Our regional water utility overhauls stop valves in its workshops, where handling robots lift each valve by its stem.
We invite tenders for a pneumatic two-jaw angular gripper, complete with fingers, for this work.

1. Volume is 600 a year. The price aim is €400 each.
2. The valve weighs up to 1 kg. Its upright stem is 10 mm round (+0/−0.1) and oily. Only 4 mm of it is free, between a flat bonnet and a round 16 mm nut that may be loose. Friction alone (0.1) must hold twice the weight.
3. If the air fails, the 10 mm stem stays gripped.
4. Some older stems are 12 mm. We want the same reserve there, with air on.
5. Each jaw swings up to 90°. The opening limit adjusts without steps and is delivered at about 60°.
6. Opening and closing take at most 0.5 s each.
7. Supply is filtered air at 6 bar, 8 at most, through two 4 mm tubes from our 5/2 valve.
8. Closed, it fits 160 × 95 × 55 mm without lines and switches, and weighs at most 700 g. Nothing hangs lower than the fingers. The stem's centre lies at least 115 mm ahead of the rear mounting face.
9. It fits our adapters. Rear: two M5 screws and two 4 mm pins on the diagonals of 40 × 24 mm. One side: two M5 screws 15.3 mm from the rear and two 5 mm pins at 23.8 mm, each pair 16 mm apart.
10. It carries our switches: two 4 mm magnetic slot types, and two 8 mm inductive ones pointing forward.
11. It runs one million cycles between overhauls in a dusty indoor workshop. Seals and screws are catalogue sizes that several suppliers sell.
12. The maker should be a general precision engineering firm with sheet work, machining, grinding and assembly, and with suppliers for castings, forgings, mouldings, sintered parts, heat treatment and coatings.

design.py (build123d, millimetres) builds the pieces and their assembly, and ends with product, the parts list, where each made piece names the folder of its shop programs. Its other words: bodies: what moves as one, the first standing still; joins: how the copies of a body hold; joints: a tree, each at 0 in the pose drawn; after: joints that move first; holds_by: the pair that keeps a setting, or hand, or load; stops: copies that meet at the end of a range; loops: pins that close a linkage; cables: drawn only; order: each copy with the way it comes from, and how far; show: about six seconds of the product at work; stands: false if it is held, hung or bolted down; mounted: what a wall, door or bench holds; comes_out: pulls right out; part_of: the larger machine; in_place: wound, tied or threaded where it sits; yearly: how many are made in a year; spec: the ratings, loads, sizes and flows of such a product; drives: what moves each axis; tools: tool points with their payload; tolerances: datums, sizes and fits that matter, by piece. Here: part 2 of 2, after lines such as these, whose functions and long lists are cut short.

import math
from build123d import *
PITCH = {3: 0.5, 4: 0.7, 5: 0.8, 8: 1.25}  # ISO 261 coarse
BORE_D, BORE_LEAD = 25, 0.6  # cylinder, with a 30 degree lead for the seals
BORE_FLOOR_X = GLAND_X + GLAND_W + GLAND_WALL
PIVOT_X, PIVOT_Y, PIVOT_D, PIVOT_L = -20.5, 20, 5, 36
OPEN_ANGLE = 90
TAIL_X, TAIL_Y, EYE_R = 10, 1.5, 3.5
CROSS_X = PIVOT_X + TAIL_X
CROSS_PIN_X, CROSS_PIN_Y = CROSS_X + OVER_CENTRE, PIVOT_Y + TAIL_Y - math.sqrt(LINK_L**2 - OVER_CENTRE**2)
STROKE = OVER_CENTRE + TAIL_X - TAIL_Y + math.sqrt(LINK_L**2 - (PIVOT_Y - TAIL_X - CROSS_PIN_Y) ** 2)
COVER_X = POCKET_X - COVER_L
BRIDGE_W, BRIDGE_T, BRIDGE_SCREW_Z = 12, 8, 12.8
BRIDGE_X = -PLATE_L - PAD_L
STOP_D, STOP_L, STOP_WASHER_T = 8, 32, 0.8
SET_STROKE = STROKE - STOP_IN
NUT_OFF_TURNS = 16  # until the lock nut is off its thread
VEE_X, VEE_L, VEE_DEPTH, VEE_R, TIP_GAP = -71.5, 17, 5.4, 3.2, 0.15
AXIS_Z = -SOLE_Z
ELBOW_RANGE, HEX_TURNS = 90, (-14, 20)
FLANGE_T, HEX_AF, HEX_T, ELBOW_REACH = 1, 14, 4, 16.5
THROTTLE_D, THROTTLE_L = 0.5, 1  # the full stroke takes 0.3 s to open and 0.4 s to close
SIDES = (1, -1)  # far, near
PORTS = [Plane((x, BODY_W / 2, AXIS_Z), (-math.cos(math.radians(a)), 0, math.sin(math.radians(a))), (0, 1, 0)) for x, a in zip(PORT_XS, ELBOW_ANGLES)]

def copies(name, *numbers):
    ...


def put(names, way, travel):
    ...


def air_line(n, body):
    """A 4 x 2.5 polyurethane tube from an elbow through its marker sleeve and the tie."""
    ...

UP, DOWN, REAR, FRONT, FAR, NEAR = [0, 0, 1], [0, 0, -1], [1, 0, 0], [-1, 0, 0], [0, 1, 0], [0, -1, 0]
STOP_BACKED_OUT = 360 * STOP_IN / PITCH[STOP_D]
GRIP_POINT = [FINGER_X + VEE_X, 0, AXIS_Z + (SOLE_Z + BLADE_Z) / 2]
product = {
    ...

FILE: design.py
    "bodies": {
        "housing": ["Body-1"],
        "piston": ["Piston-1", "Piston rod-1", "Piston seal-1", "Spigot O-ring-1", "Piston screw-1", "Ring magnet-1", "Magnet washer-1", "Rod pin-1", "Crosshead-1", *copies("Crosshead pin", 1, 2)],
        "far link": ["Toggle link-1"],
        "near link": ["Toggle link-2"],
        "far jaw": ["Jaw-1", "Pivot pin-1", "Tail pin-1", "Far finger-1", *copies("Finger screw", 1, 2), *copies("Finger washer", 1, 2)],
        "near jaw": ["Jaw-2", "Pivot pin-2", "Tail pin-2", "Near finger-1", *copies("Finger screw", 3, 4), *copies("Finger washer", 3, 4)],
        "stop screw": ["Stop screw-1", "Bumper-1"],
        "lock nut": ["Lock nut-1"],
        # The marker sleeves grip the tubes, and are listed with the elbows that they follow
        "front elbow": ["Elbow-1", "Elbow ferrule-1", "Release collar-1", "Marker sleeve-1"],
        "rear elbow": ["Elbow-2", "Elbow ferrule-2", "Release collar-2", "Marker sleeve-2"],
    },
    # Plate, cover, bridge, finger and clamp screws go in with medium threadlocker, which is not listed
    "joins": [
        ["Rod bush-1", "Body-1", "press"],  # outside the seal, so no air pushes on it
        *[["Rod pin-1", other, "press"] for other in ("Crosshead-1", "Piston rod-1")],
        ["Bumper-1", "Stop screw-1", "glue"],  # it comes bonded into the screw's end
        ["Type plate-1", "Cheek plate-1", "glue"],
        ["Piston screw-1", "Piston rod-1", "glue"],  # screwed, with medium threadlocker
        *[[f"Port plug-{n}", "Body-1", "glue"] for n in (1, 2)],  # screwed, with anaerobic thread sealant
        *[[f"Plate dowel-{n}", "Body-1", "press"] for n in (1, 2, 3, 4)],
        *[[f"Pivot bush-{n}", f"Cheek plate-{(n + 1) // 2}", "press"] for n in (1, 2, 3, 4)],
        *[[f"{pin}-{n}", f"Jaw-{n}", "press"] for pin in ("Pivot pin", "Tail pin") for n in (1, 2)],
        *[[f"Crosshead pin-{n}", "Crosshead-1", "press"] for n in (1, 2)],
        *[[f"Elbow ferrule-{n}", f"Elbow-{n}", "press"] for n in (1, 2)],
    ],
    "joints": [
        # As set, the stop ends the stroke at SET_STROKE. For the last 30 degrees the fitter turns the elbows
        # up and rearward, ties the lines back along the arm, and backs the stop screw out four turns.
        {"name": "stroke", "type": "slide", "on": "housing", "moves": "piston", "at": [CROSS_X, 0, AXIS_Z], "axis": FRONT, "range": [0, STROKE],
         "after": {"rear swivel": ELBOW_RANGE, "front swivel": ELBOW_RANGE, "opening stop": STOP_BACKED_OUT}},
        *[{"name": f"{side} jaw", "type": "hinge", "on": "housing", "moves": f"{side} jaw", "at": [PIVOT_X, s * PIVOT_Y, AXIS_Z], "axis": [0, 0, -s], "range": [0, OPEN_ANGLE]}
          for side, s in zip(("far", "near"), SIDES)],
        *[{"name": f"{side} link", "type": "hinge", "on": "piston", "moves": f"{side} link", "at": [CROSS_PIN_X, s * CROSS_PIN_Y, AXIS_Z], "axis": [0, 0, s]}
          for side, s in zip(("far", "near"), SIDES)],
        # Without their tied tubes the elbows swivel on until they meet each other
        *[{"name": f"{end} swivel", "type": "hinge", "on": "housing", "moves": f"{end} elbow", "at": list(PORTS[n].offset(FLANGE_T + HEX_T).origin), "axis": FAR,
           "range": [0, ELBOW_RANGE], "after": {} if n else {"rear swivel": ELBOW_RANGE},
           "holds_by": [f"Elbow nipple-{n + 1}", f"Elbow-{n + 1}"]} for n, end in enumerate(("front", "rear"))],
        # Seven turns further in, the stop limits the jaws to 10 degrees and the nut still locks it. To set it the nut is only eased
        {"name": "opening stop", "type": "screw", "on": "housing", "moves": "stop screw", "at": [BRIDGE_X - BRIDGE_T / 2, 0, AXIS_Z], "axis": FRONT,
         "pitch": PITCH[STOP_D], "range": [-360 * SET_STROKE / PITCH[STOP_D], STOP_BACKED_OUT], "after": {"lock nut": 360 * NUT_OFF_TURNS},
         "holds_by": ["Lock nut-1", "Stop screw-1"]},  # backed out further it sets nothing, and can be taken out
        {"name": "lock nut", "type": "screw", "on": "stop screw", "moves": "lock nut", "at": [BRIDGE_X - BRIDGE_T - STOP_WASHER_T - 2, 0, AXIS_Z], "axis": FRONT,
         "pitch": PITCH[STOP_D], "range": [0, 360 * NUT_OFF_TURNS], "holds_by": ["Lock washer-1", "Lock nut-1"], "comes_out": True},
    ],
    "loops": [{"between": [f"{side} link", f"{side} jaw"], "at": [CROSS_X, s * (PIVOT_Y + TAIL_Y), AXIS_Z], "axis": UP} for side, s in zip(("far", "near"), SIDES)],
    "stops": [
        {"joint": "stroke", "at": 0, "between": ["Crosshead-1", "Body-1"]},
        {"joint": "stroke", "at": STROKE, "between": ["Piston rod-1", "Bumper-1"]},
    ],
    # The rod side of the piston gives 247 N at 6 bar and 330 N at 8 bar.
    "drives": [{"joint": "stroke", "by": ["Body-1", "Piston-1"], "rated": 247, "peak": 330, "speed": 65}],
    # On the 10 mm round the four flanks hold 28 N at a friction of 0.1, about three times the payload's weight.
    "tools": [{"on": "Far finger-1", "at": GRIP_POINT, "payload_kg": 1}],  # both fingers share it
    # Supply: filtered air at 6 bar, 17.8 cm3 a full cycle, from the machine's bistable 5/2 valve; nothing is electric.
    # The front line feeds the rod side and closes the jaws; the rear line feeds the cover side and opens them.
    # The valve and the rest of the lines belong to the machine; the lines end just past their tie
    "cables": [air_line(0, "front elbow"), air_line(1, "rear elbow")],
    # Bushes, dowels and the pins of the toggle are pressed flush by a flat ram. Seals, ways and link eyes are greased.
    "order": [
        {"put": ["Body-1"]},
        put(["Rod seal-1"], FRONT, 10),  # folded, it springs into its groove
        put(["Rod bush-1"], FRONT, 8),
        put(copies("Port plug", 1, 2), UP, 20),
        {"group": "toggle", "steps": [
            {"put": ["Crosshead-1"]},
            put(["Piston rod-1"], REAR, 12),
            put(["Toggle link-1"], FAR, 12),  # the links are a matched pair, graded so that a 9.5 gauge pin just fills the shut notch
            put(["Toggle link-2"], NEAR, 12),
            put([*copies("Crosshead pin", 1, 2), "Rod pin-1"], UP, 22),
            put(["Jaw-1"], FAR, 15),
            put(["Jaw-2"], NEAR, 15),
            put(copies("Tail pin", 1, 2), UP, 20),
            put(copies("Pivot pin", 1, 2), UP, 30),  # down to the anvil, with the jaws on a 10 mm spacer
        ]},
        put(["@toggle"], FRONT, 35),
        *[step for n, side, out in ((2, "lower", DOWN), (1, "upper", UP)) for step in (
            {"group": f"{side} cheek", "steps": [{"put": [f"Cheek plate-{n}"]}, put(copies("Pivot bush", 2 * n - 1, 2 * n), out, 12)]},
            put([f"@{side} cheek"], out, 15),
            put(copies("Plate dowel", 2 * n - 1, 2 * n), out, 20),
            put(copies("Plate screw", 2 * n - 1, 2 * n), out, 20),
        )],
        put(["Magnet washer-1"], REAR, 15),
        {"group": "piston", "steps": [
            {"put": ["Piston-1"]},
            put(["Piston seal-1"], REAR, 8),
            put(["Ring magnet-1", "Spigot O-ring-1"], FRONT, 8),  # grease keeps them on
        ]},
        put(["@piston"], REAR, 15),
        put(["Piston screw-1"], REAR, 22),  # the crosshead in its ways holds the rod against the key
        {"group": "cover", "steps": [{"put": ["Rear cover-1"]}, put(["Cover O-ring-1"], FRONT, 6)]},
        put(["@cover"], REAR, 10),
        put(copies("Cover screw", 1, 2, 3, 4), REAR, 12),
        put(["Stop bridge-1"], FRONT, 20),
        put(copies("Bridge screw", 1, 2), FRONT, 20),
        put(["Stop screw-1", "Bumper-1"], FRONT, 18),
        put(["Lock washer-1"], FRONT, 24),
        put(["Lock nut-1"], FRONT, 24),
        put(["Far finger-1"], FAR, 12),
        put(["Near finger-1"], NEAR, 12),
        *[step for n, out, back in ((1, FAR, NEAR), (2, FAR, NEAR), (3, NEAR, FAR), (4, NEAR, FAR)) for step in (
            {"group": f"finger screw {n}", "steps": [{"put": [f"Finger screw-{n}"]}, put([f"Finger washer-{n}"], back, 16)]},
            put([f"@finger screw {n}"], out, 18),
        )],
        put([*copies("Sensor clamp", 1, 2), "Type plate-1"], UP, 10),
        put([*copies("Clamp screw", 1, 2, 3, 4), "Pinch screw-1"], UP, 20),
        *[put([f"{part}-{n}" for part in ("Elbow nipple", "Sealing ring", "Elbow", "Elbow ferrule", "Release collar")], FAR, 30) for n in (1, 2)],
        {"put": copies("Marker sleeve", 1, 2), "in_place": "threaded"},
        {"put": ["Cable tie-1"], "in_place": "tied"},
    ],
    "show": [
        {"move": {"stroke": SET_STROKE}, "seconds": 1.6},
        {"move": {"stroke": 0}, "seconds": 1.6},
        {"move": {"stroke": SET_STROKE}, "seconds": 0.8},
        {"move": {"stroke": 0}, "seconds": 0.8},
        {"move": {"stroke": SET_STROKE}, "seconds": 0.6},
        {"move": {"stroke": 0}, "seconds": 0.6},
    ],
    "stands": False,
    "mounted": ["Body-1"],
    "part_of": "handling robot",
    "spec": {
        "grams": 610,
        "mates": [["Body-1", "M5"]],
        "work": [{"drive": "stroke", "by": "fluid", "out": f"{side} jaw", "travel": OPEN_ANGLE, "rated": 247} for side in ("far", "near")],
        "flows": [  # from each elbow to its side of the piston, at mid-stroke
            {"of": "air", "bar": 6, "in": list(port.offset(ELBOW_REACH).origin), "out": [x, 0.35 * BORE_D, AXIS_Z], "open": {"stroke": STROKE / 2}, "bore": THROTTLE_D}
            for port, x in zip(PORTS, (BORE_FLOOR_X + 3, COVER_X - 3))
        ],
        "loads": [
            {"in": "Body-1", "bar": 8},
            *[{"on": finger, "newtons": 130, "way": [0, s, 0], "at": [GRIP_POINT[0], s * VEE_DEPTH, GRIP_POINT[2]]} for finger, s in zip(("Far finger-1", "Near finger-1"), SIDES)],
        ],
    },
}
